Subject: Treatment machine for our regional cancer centres

Dear colleagues,

Our smaller hospitals send cancer patients hundreds of kilometres away, because radiotherapy machines cost too much to buy. We need a 6 MV radiotherapy linear accelerator whose head turns round a patient on a treatment couch. We expect to order ten a year. Works cost should stay below €450,000 each. We supply the modulator and control cabinet, which sends 12 kV pulses by cable.

Rectangular fields up to 350 x 350 mm at the isocentre are enough, with trays for shielding blocks. The source is 1 m from the isocentre. The head must make a full turn within 70 s, and nothing on it may come nearer to the isocentre than 280 mm. The gantry and couch axes must meet within a radius of 1 mm.

The couch carries a 200 kg patient. Its top must go below 800 mm for boarding and above 1,450 mm, move 200 mm to each side and 900 mm lengthwise, and turn a quarter turn each way about the isocentre.

The rooms exist. Their wall lasers are fixed at 1,330 mm above the floor and the ceiling is at 3 m. The pit may be 1.9 x 4.5 m and 300 mm deep at most, and its slab takes 7 t. Power is 400 V three-phase, 15 kW.

IEC 60601-2-1 applies. If the head touches someone, everything must stop before the push exceeds 200 N. In a power cut, staff must be able to lower the patient and turn the head away.

The builder is a plate-working and machining shop. Its laser table takes 1,500 x 3,000 mm, and there is no budget for casting patterns or press tools.

Kind regards,
Head of equipment planning

**Design reasoning**

**A head that is longer than the isocentre is high**

The lasers fix the isocentre at 1,330 mm and the source lies 1,000 mm from it. That leaves 330 mm behind the target before the head meets the floor when it passes under the couch.

At 2,998 MHz a cavity takes half a wavelength, 50 mm. Six MeV from a magnetron of 2.6 MW needs about 250 mm of tube: four full cavities and two halves. With the gun and 35 mm of tungsten alloy behind it, the head's crown comes to 1,340 mm. It would scrape the floor by 10 mm.

I could lay the tube along the arm and bend the beam down with a magnet. That shortens the head, but it adds a magnet, its supply and more shielding, and the cost limit rules it out. I keep the straight tube and dish the middle of the couch's turntable by 45 mm. The crown then passes 30 mm above the dish.

A closed ring round the patient would be stiffer than an open arm, but a couch turned through a quarter turn would hit it. So it is a C-arm on a stand.

**Carrying and turning 3.5 tonnes**

From estimated masses, the overhang on the stand's wall is (1,050 kg x 1.7 m + 1,230 x 0.7 + 1,180 x 0.39) x 9.81 = 30 kN m. One slewing ring with outside teeth is to take it; its tilting rating isn't shown yet, and the maker must confirm it. Its raceway is 730 mm across, and 36 M16 screws hold each ring.

Ten steel slabs balance the head: 0.40 x 0.744 x 0.47 m x 7,850 = 1,100 kg at 950 mm, or 10 kN m. Without them the motor would have to hold that. With them, I estimate the gantry asks about 525 N m, mostly friction. A 750 W motor through 375:1 and an 18-tooth pinion on 144 teeth gives 4,000 N m, limited by the reducer's 500 N m. Four sliding weights trim the balance by 140 N m either way.

The turntable uses the same ring and pinion. Its bearing sits 150 mm down, so in this shallow pit its motor lies sideways on a worm reducer. It gives 1,500 N m against an estimated 190.

Stand and turntable share one welded base frame, so the two axes can't settle apart. Jack and push screws under the stand bring the axes together, in foot holes of 24 mm for M20.

At ten a year, cast frames would need patterns. I use S235 plate and sections, cut, welded and stress-relieved. The ring seats are milled afterwards, because welding would pull them out of true. The turntable's disc is 1,560 mm across, wider than the laser table, so it comes in halves.

**Beam and jaws**

The tube's cells are turned from oxygen-free copper and furnace-brazed on spigots. Two water pipes run through all of them. The primary cone of 14° covers a radius of 249.3 mm at the isocentre, and the corner of a 350 mm square lies at 247.5.

A multi-leaf collimator would shape fields directly, but rectangular fields are enough and the price is tight. Four tungsten-alloy jaws in two crossed pairs do it. Each weighs 46 kg, or about 460 N with its bushings when it must be lifted. Its motor and self-locking screw give 750 N, so it needs no brake. The collimator's drive gives 160 N m against an estimated 49.

**A couch that folds into 373 mm**

With the top at 700 mm, only 373 mm remain between pedestal plate and lift platform, and the stroke is 900. A telescopic column would need at least three moving stages. A single scissor would need arms longer than its full height of 1,163 mm, on a plinth 820 long. A double scissor does it with S355 arms of 680 mm between pivots.

The price is a high screw force at the bottom. The arms there reach 667 mm along for 131.5 up, so the screw pulls 2 x 667 / 131.5 = 10.1 times the load. With 200 kg of patient and about 280 kg of moving couch, that is 48 kN. The 32 x 10 ball screw is rated at 120 kN static, and the 750 W motor through 50:1 lifts 5.5 kN there against 4.7.

The pedestal stands 950 mm off the turntable's axis, clear of the dish, on an arm that holds it just above the floor. Profile rails and racks move the top sideways and lengthwise, with 450 N at each pinion. Two guide blocks on each side hold the top at the rear, and rollers further forward bear it when it runs out. When it is drawn back the tracks leave the rollers, so the steel bridge under the blocks must carry a patient sitting on the end. The top itself is bought: carbon skins on foam, rated for 200 kg.

**Stopping before it hurts**

Torque limits can't protect a patient. With the gantry's amplifier set to 1,000 N m, the collimator still pushes with 1,000 / 0.495 = 2 kN. So its face, side and tray mount wear 15 mm pressure-sensitive foam, which trips after 2 mm and gives 8 more. Relays and brake take 75 ms, or 0.45° at 6°/s, and braking adds about 0.3°. At a lever of 495 mm that is 6.5 mm.

The chin and dome move faster, on levers up to 930 mm, and run on about 13 mm, as their sensing takes 10 ms more. They carry capacitive mats that should sense a hand at 20 mm. The mats must see through the covers, so these are plastic. ABS formed over simple tools needs no press tool. The throat is too deep for one draw and is bonded from two shells.

**Fourteen lines through a turning bearing**

A slip ring for water, gas and 12 kV pulses would be costly. Instead the lines lie side by side in a flat band, which hangs in a loop behind the bearing and winds on to a 320 mm reel. A full turn takes up about 1,030 mm, and the lines bend without twisting. Couch cables rise through the turntable's bore and follow the scissor's arms.

**Building and reaching it**

The base goes in first and is levelled and grouted. Then come the turntable and floor plates, the stand, gantry frame and slabs, shields and tube, and the collimator. The covers go on after the axes are aligned, and the couch is built upward last. Four covers sit on ball studs with locking screws and the others are screwed on, so the high voltage is reached only with a tool. The stand's electrics are behind screwed doors.

**Check against the brief**

- 6 MV: to be tested. The tube is measured cold, skimmed before brazing and trimmed afterwards.
- Field: met in size; 400 mm square with clipped corners, 350 mm complete with 1.8 mm to spare at its corners, where the evenness of the dose is to be tested; if it falls off there, the cone must be widened. Rails under the collimator take the trays, which are still to be designed.
- Full turn: met, 60 s at 6°/s. If the crown's mats need a slower gantry, it must still keep 360 / 70 = 5.14°/s.
- Clearance at the isocentre: met. The foam is at 360 mm, but the tray plunger's pull ring hangs to 312, against a limit of 280 that the trays must keep too.
- Axes within 1 mm: to be tested at alignment.
- Couch: met for travel, with 700 to 1,600 mm height for 800 and 1,450, ±250 mm for 200, 1,000 mm for 900 and ±95° for 90. The controller cuts this short where the top would hit the gantry. The 200 kg is to be tested: the lift's drive has enough force at its worst height, but the whole load path needs a load test.
- Room: met. The crown reaches 2,670 mm of 3,000; the base takes 1,650 x 4,050 mm of 1,900 x 4,500, and 280 mm of 300 in depth.
- Mass: budgeted at 5.7 t, while the pieces add up to an estimated 6.1 t. Both are under 7 t, the second also with the patient, at 6.3 t; to be weighed.
- Power: met for the stand; its 20 A breaker passes 400 x 20 x √3 = 13.9 kVA. The total with your cabinet isn't shown: please send us its rated input, to which we must add the stand's real loads and hold the sum against 15 kW.
- Contact force: to be tested on the guarded faces, where I estimate 150 N on the foam; missed on the unguarded ones named below.
- Power cut: met by layout for the couch, which a backup supply or a hand crank lowers unless the head is under it. The same crank turns the head. Its socket there lies behind the stand's screwed rear door, so the door has a 10 mm hole for the crank, and no tool is needed; a tube welded behind the hole leads past the cables to the socket. How quickly staff can do it is to be tested before release; if the 375 x 8 / 4 = 750 cranks of a quarter turn take too long, the backup supply must feed the gantry's motor too.
- IEC 60601-2-1: to be tested, above all the leakage behind the target.
- Cost: not costed; every piece must be priced against the €450,000 before release. The tube's lead shields are bought castings, and must come without a charge for patterns. The straight tube, four jaws, shared rings, welded plate and formed covers help to keep the cost down.

Weak spots remain. The tray, pull ring, crown, arm, throat and counterweight cover have no touch sensing. Before release, mats like the chin's must go behind these covers, but stop short of the crown's top, where the gun's shield lies 4 mm or less under the cover and the dish, 30 mm away, could trip them. Their range and the gantry's speed must suit the crown's sides, which would run on 19 mm of the 20 sensed. The tray needs a foam guard that leaves the beam and the field light free, a latch behind the foam must replace the pull ring, and the push must be measured on all of them, also with a dummy foot in the dish. The foam's margin holds for one axis at full speed, so the controller halves speeds when gantry and couch move together. Under the couch, the head's rim passes the bellows with only 7 mm to spare. How far the pleats bulge must be measured at every height, and the pleats made shallower if they can touch the head. With the top low and fully forward, its end would reach 70 mm into the counterweight's nose. Shifted sideways and turned as well, its corner comes to about 1,200 mm from the turntable's axis, 180 mm into the nose or, higher up, 30 into the throat. The controller blocks all these positions, and staff must draw the top back before they crank it down by hand. The model doesn't have the new guards yet: it still has the pull ring, and it lacks the added mats, the tray's foam guard and the new latch.

design.py (build123d, millimetres) builds the pieces and their assembly, and ends with product, the parts list, where each made piece names the folder of its shop programs. Its other words: bodies: what moves as one, the first standing still; joins: how the copies of a body hold; joints: a tree, each at 0 in the pose drawn; stops: copies that meet at the end of a range; loops: pins that close a linkage; couples: gears, screws, belts and cables; cables: drawn only; order: each copy with the way it comes from, and how far; show: about six seconds of the product at work; stands: false if it is held, hung or bolted down; mounted: what a wall, door or bench holds; slings: cloth or cord fast to two bodies; carries: the load of its use; yearly: how many are made in a year; spec: the ratings, loads, sizes and flows of such a product; drives: what moves each axis; tools: tool points with their payload. Part 1 of 7:

FILE: design.py
"""6 MV radiotherapy linear accelerator: C-arm gantry on a stand, and a scissor couch on a floor turntable.

Heights are measured from the room's floor under the isocentre, with y toward the stand; the base frame stands in a pit below it.
Pieces of the gantry have their origin at the isocentre, with z toward the target.
"""

import math
from contextlib import contextmanager
from functools import cache
from typing import NamedTuple

from build123d import *


# ---------------------------------------------------------------- axes
ISO_H, TARGET_Z = 1330, 1000
GANTRY_ANGLE, GANTRY_SWING, COLLIMATOR_SWING, TABLE_SWING = 37, 180, 168, 95
COUCH_Z, COUCH_LOW, COUCH_HIGH = 1275, 700, 1600
LATERAL_RANGE, LONG_RANGE = (-250, 250), (-650, 350)
HALF_FIELD, HALF_FIELD_SET = 200, 100

# ---------------------------------------------------------------- gantry covers
HALF_W, FLANK_ANGLE, COVER_T, SEAM, TRIM = 525, 16, 4, 6, 60
CHIN_Z, HOOD_Z, WAIST_Z, CROWN_Z = 770, 776, -445, 1340  # the crown is raised over the gun's shield, and swings through the turntable's dish 30 above its floor
HEAD_SEAM_Y, HEAD_GAP, FACE_Y, NOSE_Y, BACK_Y = 540, 3, 1170, 1020, 1550
COVER_REAR, COVER_FOOT, COVER_TOP = BACK_Y - 0.5, HOOD_Z + 0.5, CHIN_Z - 0.5
STRAP_HALF, STRAP_T, STRAP_ANGLE, GLUE_LINE = 380, 3, 6, 0.04
BOND_Y, BOND_GAP = 1000, 0.3  # the throat is too deep for one draw, and is bonded from two shells here
EDGE_R, CROWN_R, TAIL_R, SEAM_R = 50, 200, 35, 730
# y, shoulder height, ridge height, half the ridge's width, shoulder radius
HOOD_ROWS = [(0, 1055, CROWN_Z, 115, 150), (150, 1048, 1327, 122, 150), (620, 975, 1150, 190, 150), (1150, 885, 985, 250, 120), (BACK_Y, 825, 865, 295, 40), (BACK_Y + TRIM, 815, 846, 302, 26)]
CHIN_CONE, CHIN_BAND, BELLY_Z = [(365, 495, 15), (372, 545, 50)], 40, 690
TAIL_SHELF, TAIL_Z, TAIL_HEEL, TAIL_DRAFT = (-510, -630), -1222, (330, 36), 3
NOSE_HALF, NOSE_BEVEL, BEVEL_RUN_OUT, BEVEL_R = 320, 52, 4, 14
SCREEN_W, SCREEN_H, SCREEN_Z, SCREEN_Y = 584, 316, -46, 1160
STUD_X, STUD_GAP, PAD_X, PAD_D, FOAM_SQUEEZE = 480, 6, 440, 30, 1 / 3
DOME_STUDS, HOOD_STUDS, CHIN_PADS, ARCH_BLOCK_Y = (40, 460), (580, 1120), (280, 500), 750
THROAT_STUDS, TAIL_STUDS = (20, -400), (-540, -980)
DOME_LOCK, HOOD_LOCK, THROAT_LOCK, TAIL_LOCK, LOCK_H = 110, 1020, -300, -800, 30
SIDE_POSTS = [(1290, 735), (1480, 700), (1490, 530)]
MAT_T, MAT_REAR, CHIN_MAT_Z, DOME_MAT_Z = 3, HEAD_SEAM_Y - 10, (510, 760), (820, 1060)

# ---------------------------------------------------------------- gantry frame
HUB_T, HUB_HALF, HUB_BORE, NECK_T, NECK_R = 40, 445, 400, 80, (350, 430)
HUB_Y = BACK_Y - HUB_T
CHEEK_X, CHEEK_T, WEB_Y, RIB_T = 245, 20, 1240, 12
HEAD_PLATE_Z, HEAD_PLATE_Y, SHELF_Z, SHELF_Y = 800, (-330, 400), 780, (500, 1380)
OUTRIGGERS, RIM_BRACKETS, RIM_INNER, CABLE_BAR_AT = (430, 900, 1420), (-20, -65, -115, -160), 415, (1418, 120)
SLAB_T, SLABS, SLAB_HALF, SLAB_Z = 40, 10, 372, (-1185, -715)
TRIM_AT, TRIM_T, TRIM_TRAVEL = (1370, -320), 50, 280
REEL_R, REEL_T, REEL_L, REEL_FLANGE, REEL_CHEEK_R, REEL_WINDOW, REEL_CLAMP_ANGLE = 160, 4, 470, (235, 8), 200, (-2, 30), 40
# the lines that enter the gantry lie side by side in a band, in this order and with these diameters
BAND = {"guard": 5, "earth": 4, "encoder": 5, "gas": 6, "heater": 7, "jaws": 4, "feed": 10, "pulse": 14, "return": 10, "collimator": 7, "dose": 6, "dose stop": 5, "screen": 6, "tuner": 5}
BAND_Y, BAND_PITCH, BAND_HALF, BAND_BEND, BORE_PITCH, BAND_CLAMP, BAND_CLAMP_Z, LOOP_Z = 1880, 14, 120, 73, 13, (20, 22), 1300, 910

# ---------------------------------------------------------------- beam line
SHIELD_R, BEAM_PLATE_Z, MID_SHIELD_T, SIDE_SHIELD_T, LEAD_R, CAP_TOP = 230, (890, 900), 80, 100, (82, 188), CROWN_Z - 2 * COVER_T
SIDE_SHIELD_Y, SIDE_SHIELD_Z = (-170, 380), (832, 1002)
PRIMARY_R, PRIMARY_TOP, PRIMARY_ANGLE = 75, 988, 14
PRIMARY_SPIGOT, FILTER_SPIGOT, TARGET_SPIGOT, CELL_SPIGOT, GUN_SPIGOT, SPIGOT_H, SPIGOT_PLAY = 48, 30, 15, 42, 30, 2, 0.02  # radii
CELL_Z, CELL_PITCH, CELLS, CELL_R, CAVITY_CORNER, CELL_WEB = 1004, 50, 5, 60, 16, 4
# From the target up, each cavity's radius makes up for its slots, iris or end wall, so that all ring at 2998 MHz; 1.6 MW in the walls gives 6.1 MeV.
CAVITY_RADII = (38.12, 37.9, 37.65, 37.9, 37.9, 37.95)
CELL_NAMES = ("Target cell", "Feed cell", "Upper feed cell", "Tube cell", "Anode cell")
DIMPLE, DIMPLE_Z, DIMPLE_WALL, SIDE_DIMPLE_D = (18, 10), 16, 1.2, 26
SIDE_FLAT, FEED_FLAT, DRIFT_D, ANODE_T = 46, 44, 14, 6
GUN_R, GUN_H, GUN_STEM, BOOT_T, BOOT_GAP, BACK_PLUG_R, BROW = 24, 28, (10, 4), 6, 4, 55, (70, 210, 1175)
SIDE_D, SIDE_BORE, SIDE_L, SIDE_END, SIDE_FLOOR = 44, 32, 30, 4, 31
TUNER_D, TUNER_AT, TUNER_GAP, TUNER_SEAT, TUNER_HEAD, TUNER_PRESS = 10, 9, 4.2, 20.5, (12, 2.5), 0.03
IRIS, IRIS_FLOOR = (26, 20), 32  # a coupling of 1.2, so that the beam loads the tube to a match
FEED_Z, ANODE_Z, RF_Z = CELL_Z + 2 * CELL_PITCH, CELL_Z + CELLS * CELL_PITCH, 880
GUN_Z = ANODE_Z + ANODE_T - 1
BACK_PLUG_Z = GUN_Z + GUN_H + BOOT_T + BOOT_GAP
WATER_D, WATER_Z, TARGET_D, PLUG_L = 7, 993.5, 15, 8
PIPE_D, PIPE_WALL, PIPE_R, PIPE_ANGLES, PIPE_BEND, PIPE_FOOT, PIPE_CREST, PIPE_END = 8, 1, 50, (45, 225), 16, 998, ANODE_Z + 7, 215
GUIDE_W, GUIDE_H, GUIDE_WALL, FLANGE = 76.2, 38.1, 2, (114.3, 76.2, 7.8)  # WR-284 with CPR-284 flanges
WINDOW_Y, COUPLER_Y, CIRCULATOR_Y, MAGNETRON_Y = (220, 280), 560, (630, 810), 916
COUPLER_FLANGE, PROBES = 12, (18, COUPLER_Y + 22, 50)
GUN_LEAD_ANGLE, GUN_LEAD_D, WINDOW_D, TRANSFORMER_Z, DOSE_AT = 140, 7, 130, 590, (760, 880)

# ---------------------------------------------------------------- collimator
GUARD_Z, GUARD_R = 400, 335
GUARD_T, GUARD_EDGE_R, GUARD_HOLE_D, GUARD_WAY_D = 15, 3, 22, 9  # the metal of face, shroud and mount lies behind the guards
FACE_Z, FACE_T, SHROUD_R, SHROUD_T, SHROUD_TOP, APERTURE = GUARD_Z + GUARD_T, 8, GUARD_R - GUARD_T, 3, 540, 244
MOUNT_Y, MOUNT_HALF, MOUNT_H, MOUNT_W, MOUNT_BAR_T = 150, 240, 30, 30, 10
DECK_Z, DECK_T, BOX_HALF, POST_W, WALL_T, WALL_H = 740, 15, 220, 30, 12, 88
JAW_LEVELS = {"upper": 680, "lower": 590}
JAW_L, JAW_HALF, JAW_H, JAW_SAG = 119, 150, 80, 4
JAW_FACE_R = (JAW_H**2 / 4 + JAW_SAG**2) / (2 * JAW_SAG)
ROD_Y, ROD_Z, ROD_D, LEAD_Z, LEAD_L, BUSH_D, BUSH_L, STOP_BAR_Y = 125, 18, 25, -20, 135, 35, 40, 152
MIRROR_Z, LIGHT_HALF, DRUM_R, DRUM_H, LID_R, LID_T, HEAD_STOP_R, HEAD_STOP_D, DECK_NOSE = 808, 56, (86, 102), 25, 148, 2, 334, 20, 15
TRAY_Z, TRAY_GROOVE, TRAY_FLARE, CROSSHAIR = FACE_Z - 20, (7, 8), (12, 3), (0.2, 0.3)

# ---------------------------------------------------------------- floor and pit
FLOOR_HALF, FLOOR_T, FLOOR_Y = 825, 6, (-1370, 0, 1400, 2680)
DISC_R, DISC_T, RIM_R, DISH_R, DISH_DEPTH = 780, 5, (772, 812), 460, 45
EDGE_BAR, EDGE_SCREW_Y = (40, 12), (-1290, -1000, -640, -200, 300, 800, 1340, 1460, 2030, 2600)
BEAM_X, BEAM_W, BEAM_Y, RIBS = 450, 100, (-860, 2560), (-835, 860, 1400, 2500)
BED_Z, SEAT_T, TABLE_HUB_T, SPOKE, SPOKE_R, SPOKES, SEAM_SPOKE_W = -150, 30, 40, (25, 40), (420, 760), 6, 60
BEAM_TOP = BED_Z - SEAT_T
PIT_DEPTH = BEAM_W - BEAM_TOP
RISER_HALF, RISER_Y, TABLE_STOP_R, TABLE_STOP_D = 170, (-745, -565), 470, 40

# ---------------------------------------------------------------- stand
STAND_HALF, STAND_Y, STAND_H, ROOF_Z = 600, (1610, 2350), 2110, 1900
ANGLE_W, ANGLE_T, PANEL_T, PANEL_INSET, PANEL_SCREW_INSET, INLET_H, INLET_T = 100, 6, 2, 70, 85, 250, 5
STAND_MID = sum(STAND_Y) / 2
SEAT_Y, GUSSET_X, GUSSET_T, GUSSET_Y, RACK_T = 1700, 440, 20, 2200, 4
LATCH_AT, DOOR_SLOT, SILL_VENT = (STAND_MID - 60, 1200), ((1950, 2180), (1680, 1688)), ((200, 400), (0, 20))


class Guide(NamedTuple):
    """A profile rail and its block."""
    height: float
    rail_w: float
    rail_h: float
    rail_grip: float
    block_w: float
    block_l: float
    block_pitch: float
    thread: int


# ---------------------------------------------------------------- couch
PEDESTAL_Y, PLINTH, PLINTH_Z = -950, (290, 410), (20, 125)
BELLOWS, FOLD, CLOTH_T, CUFF_T, BELLOWS_TOP = (305, 418), 30, 0.8, 20, 975
OPEN_PLEATS, SHUT_PLEATS = 16, (12, 12, 12, 12, 12, 12, 12, 16, 22, 30)
APRON_Z, PLATFORM_Z, PLATFORM, PLATE_T = 1055, 1005, (265, 382), 15
PLATFORM_T, RAIL_SEAT, SEAT_ROOM, SEAT_RUN_OUT, SEAT_CORNER = 20, 3, 3, 8, 6.5  # PLATFORM_Z is the floor of the platform's upper seats
PLATFORM_TOP, UNDER_PLATFORM = PLATFORM_Z + RAIL_SEAT, PLATFORM_Z + RAIL_SEAT - PLATFORM_T
SADDLE_HALF, SADDLE_Y, HOUSING_Z = 250, (-1285, -560), (1060, 1171)
GRIP_AT, GRIP_L = (-840, 1088), 200
FRAME_HALF, FRAME_Y, FRAME_Z, BAR_T = 245, (-1690, -440), (1174, 1230), 12
TOP_HALF, TOP_Y, TOP_BEVEL = 265, (-1700, 740), 8
TOP_HOLE = 10  # ISO 273 coarse for M8, which takes up the scatter of the bought top's inserts
SIDE_RAIL_Y, SIDE_RAIL_Z, STANDOFF_Y, STANDOFF_L = (-1645, -720), 1198, (-1600, -1210, -830), 20
BASE_Z, ARM_L, ARM_W, ARM_T, ARM_X, ARM_PLAY, PIN_D, PIN_STEP, FIXED_Y = 40, 680, 76, 25, 160, 0.1, 40, 32, -606
ARM_SEAT_D, ARM_PRESS, BUSH_NOSE, GREASE_GROOVE = 46, 0.08, 2.5, (5, 0.8)
JOURNAL_D, TIE_BAR_D, LUG_T, CAP_T = PIN_D - 0.05, 50, 20, 6
YOKE_W, YOKE_H, YOKE_NOSE, LIFT_RAIL_X, LIFT_RAIL_Y, SUPPORT_L, SCREW_END, LEAD = 50, 70, 45, 115, (-1320, -920), 65, -1333, 10
BULKHEAD_HALF, BULKHEAD_T, BULKHEAD_H, REST_AT, NUT_D, NUT_L, NUT_FLANGE = 90, 25, 113, (252, -1260), 50, 85, 12
SAFETY_NUT_L, SAFETY_FLANGE, CRANK_D, CRANK_KEY, CRANK, CLIP_H = 22, 10, 8, 6, (320, 65, 80), 14
SHOE_Y, RAIL_PAIR, LATERAL_RAIL_L, LATERAL_DRIVE_Y, LATERAL_RACK_TEETH, LATERAL_RACK_H = (-1230, -660), 60, 600, -945, 86, 45
SHOE_HALF, SHOE_SPAN, SHOE_WING, SHOE_T, SHOE_SCREW_X, SHOE_NOTCH = 48, (-58, 98), 75, 10, (-36, -12, 12, 36), 8
BLADE_T, APRON_SLOT = 6, 7.8  # all that passes the apron is a thin blade, so that its slots admit no finger
LONG_RAIL_X, LONG_RAIL_L, BRIDGE_Y, BRIDGE_T, RISER_X, UPRIGHT_T, LONG_BLOCK_Y, SADDLE_RIB_Y = 150, 1220, (SADDLE_Y[0], -1105), 19, 180, 20, (-1255, -1151), (-1255, -632)
LONG_DRIVE_AT, LONG_RACK_TEETH, LONG_RACK_H, LONG_BUFFER_X, LONG_SCALE_X = (40, -1185), 168, 25, 103, -30
ROLLER_Y, ROLLER_D, ROLLER_W, ROLLER_STUD, TRACK_X, TRACK_W, TRACK_RAMP = (-900, -600), 52, 24, 20, 216, 20, (40, 2.5)
LIFT_GUIDE, SLIDE_GUIDE = Guide(28, 20, 15.5, 7, 42, 69, 32, 5), Guide(36, 23, 20, 11, 48, 92, 35, 6)  # sizes 20 and 25
RACK_W, RACK_MODULE, BUFFER_D, BUFFER_H, TAPE, READ_HEAD = 20, 2, 16, 30, (10, 1.5), (24, 20, 33.5)
PIVOT_H, TOP_PIVOT_H = LIFT_GUIDE.height + YOKE_H / 2, LIFT_GUIDE.height + YOKE_W / 2
PIVOT_Z, TOP_PIVOT_Z = BASE_Z - RAIL_SEAT + PIVOT_H, UNDER_PLATFORM + RAIL_SEAT - TOP_PIVOT_H
STAGE_H = (TOP_PIVOT_Z - PIVOT_Z) / 2
LIFT_RANGE = (COUCH_LOW - COUCH_Z, COUCH_HIGH - COUCH_Z)
YOKE_Y, YOKE_LOW, YOKE_HIGH = (FIXED_Y - math.sqrt(ARM_L**2 - (STAGE_H + lift / 2) ** 2) for lift in (0, *LIFT_RANGE))
BULKHEAD_Y = (YOKE_HIGH + YOKE_NOSE, YOKE_HIGH + YOKE_NOSE + BULKHEAD_T)
SHOE_Z, SADDLE_Z, FRAME_PLATE_Z = PLATFORM_Z + SLIDE_GUIDE.height, HOUSING_Z[0], FRAME_Z[1] - BAR_T
BRIDGE_Z = FRAME_PLATE_Z - SLIDE_GUIDE.height - BRIDGE_T
BRIDGE_MID, FRAME_MID = sum(BRIDGE_Y) / 2, sum(FRAME_Y) / 2

# ---------------------------------------------------------------- boards and standards
INTERLOCK_BOARD, JAW_BOARD, BOARD_T, BOARD_EDGE, BOARD_GAP = (170, 110), (80, 56), 1.6, 5, 10
INTERLOCK_PLUGS = {"supply": (66, -48), "gas": (51, -48), "water": (37, -48), "room": (17, -48), "beam A": (-32, -48), "beam B": (-62, -48), "stop": (60, 48), "dose": (32, 48), "status": (-42, 48)}
PITCH = {3: 0.5, 4: 0.7, 5: 0.8, 6: 1, 8: 1.25, 10: 1.5, 12: 1.75, 16: 2, 20: 2.5}
TAP_DRILL = {3: 2.5, 4: 3.3, 5: 4.2, 6: 5, 8: 6.8, 10: 8.5, 12: 10.2, 16: 14, 20: 17.5}
CLEARANCE = {3: 3.4, 4: 4.5, 5: 5.5, 6: 6.6, 8: 9, 10: 11, 12: 13.5, 16: 17.5, 20: 22}
CAP_HEAD = {3: (5.5, 2.5), 4: (7, 3), 5: (8.5, 4), 6: (10, 5), 8: (13, 6), 10: (16, 8), 12: (18, 10), 16: (24, 14), 20: (30, 17)}
SMALL_KEY = {3: 2, 4: 2.5, 5: 3, 6: 4, 8: 5, 10: 6, 16: 8}
CAP, BUTTON, SUNK = "ISO4762", "ISO7380", "ISO10642"
DRILL_POINT, PRESSURE_ANGLE, BACKLASH, ROOT_BLEND = 118, 20, 0.04, 0.5
EDGE_BREAK = 0.3  # the chamfer on the cut edges of floor plates, stand panels, cover rim and back cover


class Ring(NamedTuple):
    """A slewing ring with outside teeth; its plates' faces are z = 0 and z = height, and each ring reaches into a pilot there."""
    module: float
    teeth: int
    height: float
    bore_r: float
    inner_bolts_r: float
    race_r: float
    outer_bolts_r: float
    bolts: int
    thread: int


class Pinion(NamedTuple):
    module: float
    teeth: int
    width: float
    bore: float
    key: float
    end_screw: int
    rim: float = 0  # the teeth's width, where a hub stands out beside them


class Drive(NamedTuple):
    """A flanged gearmotor or encoder: flange face on z = 0, shaft along +z."""
    flange: float
    flange_t: float
    bolt_pitch: float
    thread: int
    screw_length: int
    gearbox: tuple
    motor: tuple
    collar_d: float
    shoulder: float


RING_STEP, PILOT, PILOT_PLAY, RACE_GAP = 10, 3, 0.04, 0.1
DOWEL_D, CLAMP_HOLE_D, CLAMP_OFFSET = 10, 7, 7.5
MAIN_RING = Ring(6, 144, 70, 305, 330, 365, 400, 36, 16)
HEAD_RING = Ring(3, 160, 45, 160, 175, 195, 215, 12, 8)
MAIN_PINION, MAIN_PICKUP = Pinion(6, 18, 45, 35, 10, 10), Pinion(6, 18, 16, 14, 5, 5)
HEAD_PINION, SLIDE_PINION = Pinion(3, 20, 16, 14, 5, 5), Pinion(RACK_MODULE, 58, 16, 14, 5, 5, BLADE_T)
GANTRY_DRIVE = Drive(150, 12, 124, 10, 30, (140, 190), (80, 150), 45, SEAT_T + RING_STEP)
TABLE_DRIVE = Drive(150, 12, 124, 10, 30, (140, 80), (60, 150), 45, SEAT_T + RING_STEP)
HEAD_DRIVE = Drive(60, 8, 48, 4, 16, (52, 80), (40, 80), 20, SEAT_T + RING_STEP)
ENCODER = Drive(60, 8, 48, 4, 16, (56, 45), (), 20, SEAT_T + RING_STEP)
SLIDE_DRIVE = Drive(60, 8, 48, 4, 16, (52, 60), (40, 95), 20, UPRIGHT_T + 6)
LIFT_DRIVE = Drive(110, 10, 94, 6, 20, (90, 90), (80, 135), 20, 35)
JAW_DRIVE = Drive(44, 4, 35, 3, 10, (32, 85), (), 12, 8)


# ================================================================ sketch and feature helpers
def rounded(corners, inset=0.0):
    """A face through anticlockwise corners (u, v) or (u, v, radius), with every side moved in by inset."""
    points, ends, edges = [Vector(*c[:2]) for c in corners], [], []
    for k, corner in enumerate(corners):
        before, after = (points[k] - points[k - 1]).normalized(), (points[(k + 1) % len(points)] - points[k]).normalized()
        turn = math.atan2(before.cross(after).Z, before.dot(after))
        inward = Vector(0, 0, 1).cross(before + after).normalized()
        tip = points[k] + inward * inset / math.cos(turn / 2)
        radius = corner[2] - math.copysign(inset, turn) if len(corner) > 2 else 0
        lead = radius * abs(math.tan(turn / 2))
        ends.append((tip - before * lead, tip + inward * math.copysign(radius / math.cos(turn / 2) - radius, turn), tip + after * lead))
    for k, (start, middle, end) in enumerate(ends):
        edges.append(Edge.make_line(ends[k - 1][2], start))
        if (end - start).length > 1e-6:
            edges.append(Edge.make_three_point_arc(start, middle, end))
    return Face(Wire(edges))


def both_sides(half):
    """The right half of an outline, listed upward, closed by its mirror image."""
    return [*half, *[(-c[0], *c[1:]) for c in reversed(half)]]


def across(y):
    """The plane of x and z at y; its normal points to the couch's foot."""
    return Plane.XZ.offset(-y)


def lengthwise(x):
    """The plane of y and z at x."""
    return Plane.YZ.offset(x)


def level(z):
    return Plane.XY.offset(z)


def block(xs, ys, zs, mode=Mode.ADD):
    add(Solid.make_box(xs[1] - xs[0], ys[1] - ys[0], zs[1] - zs[0], Plane((xs[0], ys[0], zs[0]))), mode=mode)


def plate(plane, corners, thickness, mode=Mode.ADD):
    """An outline on a plane, extruded along its normal."""
    extrude(plane * rounded(corners), thickness, dir=plane.z_dir, mode=mode)


def oblong(us, vs, *radius):
    return [(us[0], vs[0], *radius), (us[1], vs[0], *radius), (us[1], vs[1], *radius), (us[0], vs[1], *radius)]


def about(half, middle=0):
    return middle - half, middle + half


def turned(profile, mode=Mode.ADD):
    """An anticlockwise profile of (radius, z), revolved about z."""
    revolve(Plane.XZ * rounded(profile), Axis.Z, mode=mode)


def rod(d, span, plane=Plane.XY, at=(0, 0), mode=Mode.ADD):
    """A cylinder along a plane's normal."""
    add(plane * Pos(*at, span[0]) * Solid.make_cylinder(d / 2, span[1] - span[0]), mode=mode)


def bore(d, span, plane=Plane.XY, at=(0, 0)):
    rod(d, span, plane, at, Mode.SUBTRACT)


def hexagon(flats, span, mode=Mode.ADD):
    plate(level(span[0]), circle_of(flats / math.sqrt(3), 6), span[1] - span[0], mode)


def polar(r, angle):
    return r * math.cos(math.radians(angle)), r * math.sin(math.radians(angle))


def circle_of(r, count, start=0):
    return [polar(r, start + 360 * k / count) for k in range(count)]


def grid(us, vs):
    return [(u, v) for u in us for v in vs]


def gear_face(module, teeth):
    """An involute spur gear with a tooth on +x."""
    pitch_r, angle = module * teeth / 2, math.radians(PRESSURE_ANGLE)
    base, root, tip = pitch_r * math.cos(angle), pitch_r - 1.25 * module, pitch_r + module

    def half(r):
        roll = math.acos(min(base / r, 1))
        return math.degrees((math.pi / 2 - BACKLASH) / teeth + math.tan(angle) - angle - math.tan(roll) + roll)

    start, edges = max(base, root), []
    blend = ROOT_BLEND * module if base > root else 0
    foot = half(root) + math.degrees(blend / root)
    radii = [start + (tip - start) * f for f in (0, 0.1, 0.3, 0.6, 1)]
    for k in range(teeth):
        mid, following = 360 * k / teeth, 360 * (k + 1) / teeth
        for side in (-1, 1):
            flank_points = [Vector(polar(r, mid + side * half(r))) for r in radii]
            edges.append(Edge.make_spline(flank_points) if teeth < 40 else Edge.make_three_point_arc(*flank_points[::2]))
            if blend:
                knee = Vector(polar(root + blend, mid + side * half(root)))
                edges += [Edge.make_line(knee, flank_points[0]), Edge.make_tangent_arc(knee, -knee, polar(root, mid + side * foot))]
        edges.append(Edge.make_three_point_arc(*(polar(tip, mid + side * half(tip)) for side in (-1, 0, 1))))
        edges.append(Edge.make_line(polar(root, mid + foot), polar(root, following - foot)))
    return Face(Wire(edges))


def tray(xs, ys, zs, t=PANEL_T):
    """A sheet with its four sides folded down at a radius of one thickness; the corners are notched."""
    for plane, us, length in ((across(ys[1] - 2 * t), xs, ys[1] - ys[0] - 4 * t), (lengthwise(xs[0] + 2 * t), ys, xs[1] - xs[0] - 4 * t)):
        outer = [(us[1], zs[0]), (us[1], zs[1], 2 * t), (us[0], zs[1], 2 * t), (us[0], zs[0])]
        inner = [(us[0] + t, zs[0]), (us[0] + t, zs[1] - t, t), (us[1] - t, zs[1] - t, t), (us[1] - t, zs[0])]
        plate(plane, outer + inner, length)


class Bolts(NamedTuple):
    """A set of screws. Each seat lies on the tapped piece's face, with z toward the head; grip is what they clamp."""
    kind: str
    thread: int
    length: int
    grip: float
    seats: list

    def at(self, *places):
        return self._replace(seats=[place * seat for place in places for seat in self.seats])


def seats(plane, points, flip=False):
    return [plane.location * Pos(*point) * Rot(180 * flip, 0, 0) for point in points]


def side_seats(x, points):
    """Seats that look outward on the right and on the left."""
    return seats(lengthwise(x), points) + seats(lengthwise(-x), points, flip=True)


def holes(places, profile):
    """A revolved hole at each place."""
    with Locations(*places):
        add(Solid.revolve(Plane.XZ * rounded(profile), 360, Axis.Z), mode=Mode.SUBTRACT)


def clear_for(bolts, counterbore=0):
    """Clearance holes through the grip, countersunk or counterbored for the heads."""
    r, top = CLEARANCE[bolts.thread] / 2, bolts.grip
    mouth = [(r, top), (0, top)]
    if bolts.kind == SUNK:
        head = 1.12 * bolts.thread
        mouth = [(r, top - head + r), (head, top), (0, top)]
    elif counterbore:
        head = CAP_HEAD[bolts.thread][0] / 2 + 0.5
        mouth = [(r, top), (head, top), (head, top + counterbore), (0, top + counterbore)]
    holes(bolts.seats, [(0, 0), (r, 0), *mouth])


def thread_depth(bolts):
    return bolts.length - bolts.grip + 2 * PITCH[bolts.thread]


def tap_for(bolts, through=0):
    """Tapped holes: through a wall of that thickness, or blind with three pitches of drilled hole below."""
    r, core, depth = bolts.thread / 2, TAP_DRILL[bolts.thread] / 2, thread_depth(bolts)
    floor = depth + 3 * PITCH[bolts.thread]
    blind = [(0, -floor - core / math.tan(math.radians(DRILL_POINT / 2))), (core, -floor), (core, -depth), (r, -depth)]
    holes(bolts.seats, [*([(0, -through), (r, -through)] if through else blind), (r, 0), (0, 0)])


def female(*sets, through=0):
    """The tapped holes of a bought unit."""
    return [{"male": False, "d": b.thread, "pitch": PITCH[b.thread], "from": seat.position, "to": (seat * Pos(0, 0, -(through or thread_depth(b)))).position} for b in sets for seat in b.seats]


def male(d, start, end, pitch=None):
    return [{"male": True, "d": d, "pitch": pitch or PITCH[d], "from": [0, 0, start], "to": [0, 0, end]}]


def tapped(d, start, end, pitch, at=(0, 0), seat=Location()):
    return [{"male": False, "d": d, "pitch": pitch, "from": (seat * Pos(*at, start)).position, "to": (seat * Pos(*at, end)).position}]


# ================================================================ frames and screw patterns
HERE, HALF_TURN, UPSIDE_DOWN = Location(), Rot(0, 0, 180), Rot(180, 0, 0)
GANTRY = Pos(0, 0, ISO_H) * Rot(0, -GANTRY_ANGLE, 0)
TABLE_SEAT, STAND_SEAT, HEAD_SEAT = Pos(0, 0, BED_Z), seats(across(SEAT_Y), [(0, ISO_H)])[0], Pos(0, 0, HEAD_PLATE_Z) * UPSIDE_DOWN
# where motor, encoder and the gantry's cam switch stand round each ring
TABLE_ANGLES, STAND_ANGLES, HEAD_ANGLES = (90, 60), (-90, 90, 60), (-90, 90)


def beside(ring, pinion, angle):
    """The flange of a drive behind the ring's seat, with its pinion in mesh."""
    return Pos(*polar(ring.module * (ring.teeth + pinion.teeth) / 2, angle), -SEAT_T) * Rot(0, 0, angle)


def flange_bolts(drive):
    return Bolts(CAP, drive.thread, drive.screw_length, drive.flange_t, seats(level(0), grid(*[about(drive.bolt_pitch / 2)] * 2), flip=True))


def inner_bolts(ring, every=1):
    return Bolts(CAP, ring.thread, {16: 90, 8: 50}[ring.thread], ring.height - RING_STEP + PILOT, seats(level(-PILOT), circle_of(ring.inner_bolts_r, ring.bolts, 180 / ring.bolts)[::every]))


def outer_bolts(ring, grip=0, every=1):
    return Bolts(CAP, ring.thread, grip + {16: 30, 8: 20}[ring.thread], grip - PILOT, seats(level(ring.height + PILOT), circle_of(ring.outer_bolts_r, ring.bolts, 180 / ring.bolts)[::every]))


def end_bolt(drive, pinion):
    """The screw and large washer that hold a pinion against its shaft's shoulder."""
    return Bolts(CAP, pinion.end_screw, {10: 25, 5: 12}[pinion.end_screw], 0.5 + pinion.end_screw / 4, [Pos(0, 0, drive.shoulder + pinion.width - 0.5)])


def foot_bolts(size, thread):
    """The four screws in the mounting flange of a boxed unit."""
    return Bolts(CAP, thread, 2 * thread, thread / 2, seats(level(0), grid(about(size[0] / 2 - 1.5 * thread), about(size[1] / 2 + 1.5 * thread))))


def board_holes(size):
    """A post at each corner; a long board has two more between its plugs."""
    xs = about(size[0] / 2 - BOARD_EDGE)
    return grid((*xs, 0) if size[0] > 150 else xs, about(size[1] / 2 - BOARD_EDGE))


def board_spacers(size):
    return Bolts(CAP, 3, 6, 0, seats(level(0), board_holes(size)))


def rail_bolts(guide, length):
    """A screw in every hole of the rail's 60 pitch."""
    count = (length - 20) // 60
    return Bolts(CAP, guide.thread, guide.rail_grip + 9, guide.rail_grip, seats(level(0), [(0, 60 * (k - (count - 1) / 2)) for k in range(count)]))


def block_bolts(guide, length=0, grip=0, kind=CAP):
    return Bolts(kind, guide.thread, length, grip, seats(level(guide.height), grid(*[about(guide.block_pitch / 2)] * 2)))


def yoke_blocks(height):
    """The guide blocks of a yoke whose pivots lie so high above its rails' foot."""
    return seats(level(-height), grid(about(LIFT_RAIL_X), [0]))


def yoke_bolts(height):
    return block_bolts(LIFT_GUIDE, 40, 34).at(*yoke_blocks(height))


def rack_bolts(teeth, grip):
    reach = teeth // 20 * 60
    return Bolts(SUNK, 5, 20, grip, seats(level(0), [(x, 0) for x in range(-reach, reach + 1, 160)], flip=True))


# floor and turntable
EDGE_X, END_Y = FLOOR_HALF - EDGE_BAR[0] / 2, (FLOOR_Y[0] + EDGE_BAR[0] / 2, FLOOR_Y[3] - EDGE_BAR[0] / 2)
FLOOR_SCREWS = Bolts(SUNK, 6, 16, FLOOR_T, seats(level(0), grid(about(EDGE_X), EDGE_SCREW_Y) + grid((-750, -400, 400, 750), END_Y)))
SPOKE_PLACES = [Rot(0, 0, 360 * k / SPOKES) for k in range(SPOKES)]
SEAM_PLACES, PROP_PLACES = [Rot(0, 0, 90), Rot(0, 0, -90)], [Rot(0, 0, angle) for side in (0, 180) for angle in about(180 / SPOKES, side)]
SPOKE_SCREWS = Bolts(SUNK, 5, 16, DISC_T, seats(level(0), [(DISH_R + 30, 0), (SPOKE_R[1] - 20, 0)]))
SEAM_SCREWS = SPOKE_SCREWS.at(*(Pos(0, y) for y in about(SEAM_SPOKE_W / 2 - 12)))
DISC_SCREWS = SPOKE_SCREWS._replace(seats=SPOKE_SCREWS.at(*SPOKE_PLACES).seats + SEAM_SCREWS.at(SEAM_PLACES[0]).seats + SEAM_SCREWS.at(SEAM_PLACES[1]).seats[::2])
DISH_SCREWS = Bolts(SUNK, 5, 16, DISC_T, seats(level(0), [(DISH_R - 20, 0)])).at(*SPOKE_PLACES)
RISER_BOLTS = Bolts(CAP, 16, 110, BASE_Z + SPOKE[1], seats(level(-SPOKE[1]), grid(about(65), (-720, -655, -590))))
RISER_WAY = (122, -695)
TABLE_FLAG = 35
TABLE_SWITCHES = [polar(MAIN_RING.outer_bolts_r, TABLE_FLAG + swing) for swing in about(TABLE_SWING)]

# stand
FOOT_BOLTS = Bolts(CAP, 20, 55, SEAT_T, seats(level(0), grid((*about(35, -BEAM_X), *about(35, BEAM_X)), (1800, 1970, 2140))))
FOOT_WAY = (0, 2130)
# The base is levelled on its lugs' screws before it is grouted. The stand is jacked, shimmed and pushed across until the gantry's axis meets the turntable's.
BASE_LUG_Y, BASE_LUG_T, LEVEL_SCREW = (-700, 1100, 2420), 20, Bolts(CAP, 20, 55, 10, [Pos(30, 0)])
BASE_LUGS = [Pos(side * (BEAM_X + BEAM_W / 2), y, LEVEL_SCREW.length - LEVEL_SCREW.grip - PIT_DEPTH) * Rot(0, 0, 90 - 90 * side) for side in (1, -1) for y in BASE_LUG_Y]
JACK_SCREWS = Bolts(CAP, 16, 40, 10, seats(level(SEAT_T), grid(about(BEAM_X + 45), (1660, 2205))))
PUSHER_X, PUSHER_Y, PUSHER_T, FOOT_HOLE = 410, (1655, 2300), 20, 24
PUSHERS = [Pos(side * PUSHER_X, y) * Rot(0, 0, 90 - 90 * side) for side in (1, -1) for y in PUSHER_Y]
PUSH_SCREW = Bolts(CAP, 12, 40, 8, seats(lengthwise(-PUSHER_T / 2), [(0, SEAT_T / 2 + 3)], flip=True))
POST_PLACES = [Pos(x, y) * Rot(0, 0, 90 * k) for k, (x, y) in enumerate(oblong(about(STAND_HALF), STAND_Y))]
PANEL_ROWS, INLET_ROWS, DOOR_ROWS, ROOF_ROW = (60, 1080, 1840), (60, 200), (320, 1080, 1840), (1940,)
SCREW_X, SCREW_Y = about(STAND_HALF - PANEL_SCREW_INSET), (STAND_Y[0] + PANEL_SCREW_INSET, STAND_Y[1] - PANEL_SCREW_INSET)
FRONT_SCREWS = Bolts(BUTTON, 5, 8, PANEL_T, seats(across(STAND_Y[0]), grid(SCREW_X, PANEL_ROWS)))
SILL_SCREWS = Bolts(BUTTON, 5, 8, PANEL_T, seats(across(STAND_Y[0]), grid(about(40), [20])))
SIDE_SCREWS = Bolts(BUTTON, 5, 8, PANEL_T, side_seats(STAND_HALF, grid(SCREW_Y, PANEL_ROWS)))
DOOR_SCREWS = Bolts(BUTTON, 5, 8, PANEL_T, seats(across(STAND_Y[1]), grid(SCREW_X, DOOR_ROWS), flip=True))
INLET_SCREWS = Bolts(BUTTON, 5, 12, INLET_T, seats(across(STAND_Y[1]), grid(SCREW_X, INLET_ROWS), flip=True))
ROOF_SCREWS = Bolts(BUTTON, 5, 8, PANEL_T, side_seats(STAND_HALF, grid(SCREW_Y, ROOF_ROW)))
LATCH_SCREWS = Bolts(BUTTON, 4, 10, PANEL_T, seats(level(0), [(0, -60), (0, 60)], flip=True))
LATCH_PLACES = side_seats(STAND_HALF + PANEL_T, [LATCH_AT])
INLETS, INLET_Z = {"mains": -300, "control": -200, "pulse": -100, "room": 25, "beam A": 85, "beam B": 145, "water in": 210, "water out": 270}, 130
# boxed units on the stand's panel: width, height, depth, and where they stand (x, z)
AMPLIFIER, SUPPLY, CONTACTOR, BREAKER, CONTROLLER = (60, 170, 120), (110, 125, 110), (45, 80, 90), (72, 85, 70), (200, 110, 75)
BRANCHES, SAFETY_RELAY, EDGE_RELAY = (110, 85, 70), (68, 100, 115), (23, 100, 110)
PANEL_UNITS = {"amplifiers": [(-300 + 120 * k, 1650) for k in range(6)], "supply": [(-40, 1110)], "breaker": [(-320, 1110)], "controller": [(260, 1350)], "board": [(270, 1110)],
               "contactors": [(-220, 1110), (-160, 1110), (-330, 1350), (-270, 1350)], "branches": [(90, 1110), (-160, 1350)], "safety": [(50, 1350)], "edge": [(-45, 1350)], "guard": [(120, 1350)]}
PANEL_PLACES = {name: [Pos(x, GUSSET_Y + RACK_T, z) * Rot(-90, 0, 180) for x, z in points] for name, points in PANEL_UNITS.items()}
PANEL_PARTS = (("Servo amplifier", AMPLIFIER, "amplifiers"), ("Power supply", SUPPLY, "supply"), ("Contactor", CONTACTOR, "contactors"), ("Breaker", BREAKER, "breaker"),
               ("Branch breakers", BRANCHES, "branches"), ("Safety relay", SAFETY_RELAY, "safety"), ("Edge relay", EDGE_RELAY, "edge"), ("Guard relay", EDGE_RELAY, "guard"),
               ("Axis controller", CONTROLLER, "controller"))
RACK_SCREWS = Bolts(CAP, 8, 16, RACK_T, seats(across(GUSSET_Y), grid(about(BEAM_X), (1030, 1420, 1810)), flip=True))
# the hand crank's way through the rear door, in line with the socket of the gantry's motor; the tube's diameter and length
CRANK_TUBE, CRANK_WAY = (14, 238), (0, (STAND_SEAT * beside(MAIN_RING, MAIN_PINION, STAND_ANGLES[0])).position.Z)
# cooling set on the foot plate
TANK, PUMP, EXCHANGER = (260, 260, 380), (130, 200, 20), (120, 80, 300)
TANK_PLACE, PUMP_PLACE, EXCHANGER_PLACE, GAS_PLACE = Pos(-220, 1920, SEAT_T), Pos(220, 1880, SEAT_T), Pos(240, 2140, SEAT_T), Pos(20, 1850, SEAT_T)
GAS_BOTTLE, BACKUP, BACKUP_PLACE = (110, 110, 20), (130, 180, 400), Pos(-245, 2160, SEAT_T) * Rot(0, 0, 90)
RETURN_PORT, FLOW_SWITCH_L, SENSOR_PORT, SENSOR_L, VALVE_L, VALVE_H = (-30, 0), 70, (80, -80), 150, 70, 90
VALVE_SEAT = seats(across(EXCHANGER[1] / 2), [(INLETS["water in"] - EXCHANGER_PLACE.position.X, INLET_Z - SEAT_T)], flip=True)[0]

# gantry
CHEEK_OUT, HEAD_TOP = CHEEK_X + CHEEK_T, HEAD_PLATE_Z + SEAT_T
HUB_BOLTS = outer_bolts(MAIN_RING, HUB_T + NECK_T).at(across(SEAT_Y).location)
TIE_BOLTS = Bolts(CAP, 20, SLABS * SLAB_T + 2 * HUB_T, SLABS * SLAB_T, seats(across(HUB_Y), grid(about(250), (-1080, -790))))
TRIM_BOLTS = Bolts(CAP, 16, 2 * TRIM_T + CHEEK_T, 2 * TRIM_T, side_seats(CHEEK_OUT, grid([TRIM_AT[0]], about(25, TRIM_AT[1]))))
BACK_SCREWS = Bolts(SUNK, 6, 16, SEAM, seats(across(BACK_Y), grid(about(390), (-950, -450, 450, 700)), flip=True))
REEL_PLACE = seats(across(BACK_Y), [(0, 0)], flip=True)[0]
REEL_SCREWS = Bolts(CAP, 8, 20, REEL_FLANGE[1], seats(level(0), circle_of(REEL_FLANGE[0] - 15, 6)))
BAND_WAYS = {line: BAND_PITCH * (len(BAND) // 2 - k) for k, line in enumerate(BAND)}
BAND_SCREWS = Bolts(CAP, 5, 30, BAND_CLAMP[1], seats(level(0), grid(about(BAND_HALF - 9), [0])))
REEL_CLAMP = Rot(0, 0, -REEL_CLAMP_ANGLE) * Plane((REEL_R, 0, BAND_Y - BACK_Y), (0, 0, 1), (1, 0, 0)).location
GUSSET_CLAMP = seats(lengthwise(-GUSSET_X), [(BAND_Y, BAND_CLAMP_Z)])[0]
RIM_SCREWS = Bolts(CAP, 8, 20, SEAM, seats(level(CHIN_Z), grid(about(RIM_INNER + 20), OUTRIGGERS) + [polar(RIM_INNER + 20, angle) for angle in RIM_BRACKETS]))
SIDE_COVER_X = HALF_W + 1 - COVER_T
SIDE_COVER_SCREWS = Bolts(SUNK, 4, 12, COVER_T, side_seats(SIDE_COVER_X, SIDE_POSTS))
SCREEN_SCREWS = Bolts(CAP, 4, 20, RIB_T, seats(across(WEB_Y), grid(about(50), about(50, SCREEN_Z)), flip=True))  # VESA 100
ARCH_Y = FACE_Y - BELLY_Z
STRAP_PLACE = Pos(0, ARCH_Y) * Plane.YZ.location * Rot(0, 0, STRAP_ANGLE / 2 - math.degrees(math.asin((BOND_Y - ARCH_Y) / BELLY_Z)))
STUD_THREAD = Bolts(CAP, 6, 14, 0, [HERE])
SHIELD_TOP = BEAM_PLATE_Z[1] + MID_SHIELD_T
SHIELD_BOLTS = Bolts(CAP, 16, 180, SHIELD_TOP - HEAD_TOP, seats(level(HEAD_TOP), circle_of(206, 6)))
UPPER_SHIELD_BOLTS = Bolts(CAP, 16, 220, 190, seats(level(SHIELD_TOP), circle_of(148, 4, 30)))
BEAM_DOWELS, BEAM_DOWEL_L = circle_of(212, 2, 30), 80
SIDE_SHIELD_BOLTS = Bolts(CAP, 16, SIDE_SHIELD_T + CHEEK_T, SIDE_SHIELD_T, side_seats(CHEEK_OUT, grid((-60, 270), (875, 955))))
PRIMARY_SCREWS = Bolts(CAP, 6, 20, 10, seats(level(BEAM_PLATE_Z[1]), circle_of(58, 4, 45), flip=True))
FILTER_SCREWS = Bolts(CAP, 4, 10, 4, seats(level(BEAM_PLATE_Z[0]), circle_of(38, 2), flip=True))
CHAMBER_SCREWS = Bolts(CAP, 4, 45, 38, seats(level(BEAM_PLATE_Z[0]), circle_of(72, 4), flip=True))
TARGET_SCREWS = Bolts(CAP, 5, 25, CELL_Z - PRIMARY_TOP, seats(level(PRIMARY_TOP), grid(about(58), about(34))))
FLANGE_SCREWS = Bolts(CAP, 6, 16, FLANGE[2], seats(level(0), grid(about(48.6), about(14.7)) + grid((-32.5, 0, 32.5), about(29.6))))  # each bought flange brings its gasket in a groove, which keeps the SF6 in

RF_JOINTS = [*seats(across(WINDOW_Y[0]), [(0, FEED_Z)]), *seats(across(WINDOW_Y[1]), [(0, FEED_Z)], flip=True), *seats(across(COUPLER_Y), [(0, RF_Z)]),
             *seats(across(CIRCULATOR_Y[0]), [(0, RF_Z)]), *seats(across(CIRCULATOR_Y[1]), [(0, RF_Z)], flip=True), *seats(across(MAGNETRON_Y), [(0, RF_Z)])]
CIRCULATOR_SCREWS = Bolts(CAP, 8, 20, 8, seats(level(SHELF_Z), grid(about(95), (CIRCULATOR_Y[0] + 20, CIRCULATOR_Y[1] - 20))))
MAGNETRON_SCREWS = Bolts(CAP, 8, 20, 8, seats(level(SHELF_Z), grid(about(175), (MAGNETRON_Y + 80, MAGNETRON_Y + 200))))
TRANSFORMER, ION_PUMP, DOSE_UNIT = (340, 220, 200), (70, 80, 100), (200, 120, 60)
AFC_UNIT, AFC_PLACE = (70, 110, 50), Pos(190, 880, SHELF_Z)
PROXIMITY_UNIT, PROXIMITY_PLACE = (70, 100, 30), seats(lengthwise(-CHEEK_OUT), [(460, 930)], flip=True)[0]
TRANSFORMER_PLACE, (DOSE_PLACE, HEATER_PLACE) = seats(across(HUB_Y), [(0, TRANSFORMER_Z)])[0], side_seats(CHEEK_OUT, [DOSE_AT])
PUMP_PORT, PIPE_PLACES = seats(lengthwise(WINDOW_D / 2 + 15), [(sum(WINDOW_Y) / 2 - 14, FEED_Z)])[0], [Rot(0, 0, angle) for angle in PIPE_ANGLES]


def flank_studs(plane, rows):
    """Ball studs on both sides, pointing along a plane's normal into it, each with its x outward."""
    return [plane.location * Pos(side * STUD_X, row, -STUD_GAP) * Rot(0, 0, 90 - 90 * side) for row in rows for side in (1, -1)]


RIM_TOP, BACK_FACE = Plane((0, 0, HOOD_Z), (-1, 0, 0), (0, 0, -1)), Plane((0, BACK_Y, 0), (-1, 0, 0), (0, 1, 0))
STUDS = {"Dome": flank_studs(RIM_TOP, DOME_STUDS), "Hood": flank_studs(RIM_TOP, HOOD_STUDS), "Throat": flank_studs(BACK_FACE, THROAT_STUDS), "Tail": flank_studs(BACK_FACE, TAIL_STUDS)}
# the covers that hang over the patient are screwed to the rim
CHIN_SCREWS = Bolts(CAP, 6, 20, SEAM, seats(level(CHIN_Z), grid(about(PAD_X), CHIN_PADS)))
ARCH_SCREWS = CHIN_SCREWS._replace(seats=flank_studs(level(HOOD_Z), [ARCH_BLOCK_Y]))
# Light studs locate each cover; a flush screw in each flank locks it, so the high voltage is reached only with a tool
LOCKS = {name: [place * Pos(0, 0, STUD_GAP) for place in flank_studs(plane, [row])]
         for name, plane, row in (("Dome", RIM_TOP, DOME_LOCK), ("Hood", RIM_TOP, HOOD_LOCK), ("Throat", BACK_FACE, THROAT_LOCK), ("Tail", BACK_FACE, TAIL_LOCK))}
LOCK_X = HALF_W - STUD_X - COVER_T / math.cos(math.radians(FLANK_ANGLE))
LOCK_SCREW = Bolts(SUNK, 4, 12, COVER_T, [Pos(LOCK_X, 0) * Rot(0, 90 + FLANK_ANGLE, 0) * Pos(LOCK_H - 10, 0)])
LOCK_BLOCK_SCREWS = Bolts(CAP, 6, 16, SEAM, seats(level(0), grid([0], about(11))))

# collimator
POST_AT = BOX_HALF - POST_W / 2
DECK_SCREWS = Bolts(SUNK, 8, 30, DECK_T, seats(level(DECK_Z), grid(about(POST_AT), about(POST_AT))))
FACE_SCREWS = Bolts(SUNK, 8, 25, FACE_T, seats(level(FACE_Z + FACE_T), grid(about(POST_AT), about(POST_AT)), flip=True))
CASSETTES = {"upper": Pos(0, 0, JAW_LEVELS["upper"]) * Rot(0, 0, 90), "lower": Pos(0, 0, JAW_LEVELS["lower"])}
WALL_SCREWS = Bolts(CAP, 6, 25, WALL_T, seats(lengthwise(BOX_HALF), grid(about(POST_AT), about(20))))
ROD_SCREWS = Bolts(CAP, 8, 25, WALL_T, seats(lengthwise(BOX_HALF), grid(about(ROD_Y), [ROD_Z])))
STOP_BAR_SCREWS = Bolts(CAP, 5, 20, WALL_T, side_seats(BOX_HALF, [(STOP_BAR_Y + WALL_T / 2, z) for z in about(12)]))
JAW_STOP = Bolts(CAP, 6, 8, 0, seats(across(JAW_HALF), [(JAW_L / 2, 0)], flip=True) + seats(across(-JAW_HALF), [(JAW_L / 2, 0)]))
JAW_DRIVE_PLACE = seats(lengthwise(BOX_HALF + WALL_T), [(ROD_Y, LEAD_Z)], flip=True)[0] * Rot(0, 0, 90)
JAW_NUT_PLACE, JAW_NUT_SCREWS = seats(lengthwise(JAW_L), [(ROD_Y, LEAD_Z)])[0], Bolts(CAP, 4, 10, 4, seats(level(0), circle_of(13.5, 2)))
JAW_BOARD_PLACE = lengthwise(BOX_HALF + WALL_T).location
LAMP_SCREWS = Bolts(CAP, 4, 12, 4, seats(level(DECK_Z + DECK_T), grid(about(LIGHT_HALF + 10), about(25))))
CROSSHAIR_SCREWS = Bolts(BUTTON, 4, 8, 2, seats(level(FACE_Z + FACE_T), grid(about(APERTURE / 2 + 12), about(100))))
MOUNT_SCREWS = Bolts(CAP, 5, 25, 17, seats(level(FACE_Z), grid((-150, 0, 150), [MOUNT_Y + 5]), flip=True))
MOUNT_BAR_X = MOUNT_HALF - 20
MOUNT_BAR_SPAN, MOUNT_BAR_R = (MOUNT_BAR_X - 15, MOUNT_BAR_X + 65), 6
GUARD_WAY, MOUNT_WAY = (75, 230), (75, MOUNT_Y + 5)
MOUNT_BAR_SCREWS = Bolts(BUTTON, 5, 20, MOUNT_BAR_T, seats(level(FACE_Z - MOUNT_H), grid([MOUNT_BAR_X], about(MOUNT_Y + 5)), flip=True))
PLUNGERS = Bolts(CAP, 10, MOUNT_BAR_T, 0, seats(level(FACE_Z - MOUNT_H - MOUNT_BAR_T), [(MOUNT_BAR_X + 50, 115)], flip=True))
KEY_PIN = Bolts(CAP, 6, 20, 0, seats(level(FACE_Z - MOUNT_H - MOUNT_BAR_T), [(MOUNT_BAR_X, -60)], flip=True))  # it enters a slot in the tray; a reversed tray stops 50 short of the plunger
TRAY_SWITCH_PLACE = Pos(-250, 0, TRAY_Z + 5) * UPSIDE_DOWN
DRUM_SCREWS = Bolts(CAP, 4, 35, DRUM_H + LID_T, seats(level(DECK_Z + DECK_T), circle_of(sum(DRUM_R) / 2, 4, 45)))
DECK_WAY, LAMP_WAY, HEAD_WAY = (DRUM_R[1] + 6, 0), (38, -68), 290
DISTRIBUTOR, DISTRIBUTOR_PLACE = (30, 70, 18), Pos(192, 0, DECK_Z) * UPSIDE_DOWN

# couch
PEDESTAL = Pos(0, PEDESTAL_Y)
PLATFORM_WAY, SADDLE_WAY, WAY_D, KEYPAD_WAY, CONTROL_WAY, DUCT_HALF = (-10, -785), (-10, -872), 50, (-102, BRIDGE_Y[1] - 33), (135, -592), 35
DUCT_PLACE, DUCT_SCREWS = Pos(*SADDLE_WAY, SADDLE_Z + PLATE_T), Bolts(CAP, 4, 12, 4, seats(level(0), grid(about(DUCT_HALF + 14), [0])))
PIVOT_SCREW, KEEPER_SCREWS = Bolts(SUNK, 8, 25, CAP_T, [HERE]), Bolts(CAP, 6, 20, CAP_T, seats(level(0), circle_of(28, 2)))
LIFT_RAIL_L = LIFT_RAIL_Y[1] - LIFT_RAIL_Y[0]
BASE_RAILS = seats(level(BASE_Z - RAIL_SEAT), grid(about(LIFT_RAIL_X), [sum(LIFT_RAIL_Y) / 2]))
HEAD_RAILS = seats(level(UNDER_PLATFORM + RAIL_SEAT), grid(about(LIFT_RAIL_X), [sum(LIFT_RAIL_Y) / 2]), flip=True)
SHOES = [Pos(0, SHOE_Y[0], SHOE_Z), Pos(0, SHOE_Y[1], SHOE_Z) * HALF_TURN]
SHOE_BLOCKS, UNDER_WING = [Pos(0, y, -SLIDE_GUIDE.height) * Rot(0, 0, 90) for y in about(RAIL_PAIR / 2)], Pos(0, SHOE_WING) * UPSIDE_DOWN * Rot(0, 0, 90)
LATERAL_RAILS = [shoe * seat for shoe in SHOES for seat in SHOE_BLOCKS]
LONG_RAILS = seats(level(FRAME_PLATE_Z), grid(about(LONG_RAIL_X), [FRAME_MID]), flip=True)
LONG_BLOCKS = seats(level(FRAME_PLATE_Z), grid(about(LONG_RAIL_X), LONG_BLOCK_Y), flip=True)
ROLLER_AT = grid(ROLLER_Y, [FRAME_Z[0] - ROLLER_D / 2])
TRACK_SCREWS = Bolts(SUNK, 8, 25, BAR_T, seats(level(FRAME_PLATE_Z), grid(about(TRACK_X), [FRAME_MID + 160 * (k - 3.5) for k in range(8)])))
SHOE_SCREWS, BRIDGE_BLOCK_SCREWS = block_bolts(SLIDE_GUIDE, 16, SHOE_T, SUNK).at(*SHOE_BLOCKS), block_bolts(SLIDE_GUIDE, 25, BRIDGE_T).at(*LONG_BLOCKS)
SADDLE_SCREWS = Bolts(CAP, 6, 35, SADDLE_Z + PLATE_T - SHOE_Z - SHOE_T, seats(level(SHOE_T), grid(SHOE_SCREW_X, [0])))
NUT_SCREWS = Bolts(CAP, 8, 35, NUT_FLANGE + SAFETY_FLANGE, seats(across(-YOKE_W / 2), [polar(32.5, side + angle) for side in (0, 180) for angle in (-45, 0, 45)]))  # DIN 69051 flange
SUPPORT_PLACE = seats(across(BULKHEAD_Y[1]), [(0, PIVOT_Z)])[0]
SUPPORT_SCREWS = Bolts(SUNK, 10, 40, BULKHEAD_T, seats(level(0), grid(about(42), about(32))))  # they take the ball screw's push when the lift is driven on to its rest posts
LATERAL_DRIVE_PLACE = seats(across(LATERAL_DRIVE_Y), [(0, PLATFORM_Z + LATERAL_RACK_H + RACK_MODULE * (SLIDE_PINION.teeth / 2 - 1))], flip=True)[0] * Rot(0, 0, 90)
LONG_DRIVE_PLACE = seats(lengthwise(LONG_DRIVE_AT[0]), [(LONG_DRIVE_AT[1], FRAME_PLATE_Z - LONG_RACK_H - RACK_MODULE * (SLIDE_PINION.teeth / 2 - 1))])[0] * Rot(0, 0, -90)
RACK_OFFSET = SLIDE_DRIVE.shoulder + SLIDE_PINION.rim / 2
LATERAL_RACK_PLACE = Pos(0, LATERAL_DRIVE_Y + RACK_OFFSET, PLATFORM_Z)
LONG_RACK_PLACE = Pos(LONG_DRIVE_AT[0] + RACK_OFFSET, LONG_DRIVE_AT[1] - sum(LONG_RANGE) / 2, FRAME_PLATE_Z) * UPSIDE_DOWN * Rot(0, 0, 90)
UPRIGHT_HOLES = grid(about(RISER_X + UPRIGHT_T / 2), (*about(73, BRIDGE_MID), *about(47, BRIDGE_MID)))
RIB_HOLES = grid(about(RISER_X + UPRIGHT_T / 2), [SADDLE_Y[1] - 28 - 180 * k for k in range(3)]) + grid((*about(RISER_X - 20), *about(SHOE_HALF)), SADDLE_RIB_Y)
BRACKET_HOLES = grid(about(45), [LATERAL_DRIVE_Y + UPRIGHT_T / 2]) + grid([LONG_DRIVE_AT[0] + UPRIGHT_T / 2], about(25, LONG_DRIVE_AT[1]))
UPRIGHT_SCREWS = Bolts(SUNK, 8, 30, PLATE_T, seats(level(SADDLE_Z + PLATE_T), UPRIGHT_HOLES + RIB_HOLES + BRACKET_HOLES, flip=True))
BRIDGE_SCREWS = Bolts(CAP, 10, 40, BRIDGE_T, seats(level(BRIDGE_Z), UPRIGHT_HOLES))
BUFFER_STUD = Bolts(CAP, 10, 10, 0, [HERE])
LATERAL_HEAD, LONG_HEAD = SHOES[1] * UNDER_WING, Pos(LONG_SCALE_X, LONG_BLOCK_Y[0], BRIDGE_Z + BRIDGE_T)
LATERAL_SCALE_PLACE, RACK_GRIP = Pos(0, LATERAL_HEAD.position.Y, PLATFORM_Z) * Rot(0, 0, 90), PLATFORM_T - RAIL_SEAT
WING_BUFFERS = seats(level(0), [(30 * side, SHOE_WING + side * (BUFFER_D / 2 + 1.5)) for side in (1, -1)], flip=True)  # each passes the other's stop
PLATFORM_BUFFERS = [Pos(seat.position.X + end + math.copysign(BUFFER_D, end), SHOE_Y[0] + seat.position.Y, PLATFORM_TOP) for end, seat in zip(LATERAL_RANGE, WING_BUFFERS)]
BRIDGE_BUFFER = Pos(LONG_BUFFER_X, BRIDGE_MID, BRIDGE_Z + BRIDGE_T)
FRAME_BUFFERS = seats(level(FRAME_PLATE_Z), [(LONG_BUFFER_X, BRIDGE_MID - end - math.copysign(BUFFER_D, end)) for end in LONG_RANGE], flip=True)
PLINTH_IN = (PLINTH[0] - PANEL_T, PLINTH[1] - PANEL_T)
PLINTH_SCREWS, CUFF_SCREWS = (Bolts(BUTTON, 4, 8, PANEL_T, seats(lengthwise(PLINTH_IN[0]), grid(about(360), [z])) + seats(across(-PLINTH_IN[1]), grid(about(230), [z]))) for z in (BASE_Z - 10, PLINTH_Z[1] - 10))
STOP_BUTTON_PLACE = seats(across(-PLINTH[1]), [(0, 66)])[0]
CLIP_SCREWS = Bolts(BUTTON, 4, 10, 2 * PANEL_T, seats(across(-PLINTH_IN[1]), grid(about(110), [PLINTH_Z[1] - 10])))
CLIP_PLACES = CLIP_SCREWS.at(PEDESTAL * HALF_TURN * Pos(0, -PANEL_T)).seats
CRANK_PLACE = CLIP_PLACES[0] * Pos(-55, 0, CLIP_H)
SKIRT_SCREWS = Bolts(BUTTON, 4, 8, PANEL_T, seats(lengthwise(BELLOWS[0]), grid((-380, -130, 130, 380), [BELLOWS_TOP + CUFF_T / 2])) + seats(across(-BELLOWS[1]), grid(about(180), [BELLOWS_TOP + CUFF_T / 2]))).at(HERE, HALF_TURN)
APRON_SPACERS = Bolts(CAP, 5, 10, 0, seats(level(PLATFORM_TOP), grid(about(230), (-1305, -1050, -590))))
APRON_GAP = APRON_Z - PANEL_T - PLATFORM_TOP
APRON_SCREWS = Bolts(BUTTON, 5, 8, PANEL_T, APRON_SPACERS.at(Pos(0, 0, APRON_GAP)).seats)
HOUSING_SCREWS = Bolts(BUTTON, 4, 8, PANEL_T, side_seats(SADDLE_HALF, grid((SADDLE_Y[0] + 40, sum(SADDLE_Y) / 2, SADDLE_Y[1] - 40), [SADDLE_Z + PLATE_T / 2])))
HOUSING_POSTS, HOUSING_GAP, LID_HALF = grid((SADDLE_Y[0] + 220, SADDLE_Y[1] - 100), [1125]), SADDLE_HALF - RISER_X - UPRIGHT_T, RISER_X + UPRIGHT_T / 2
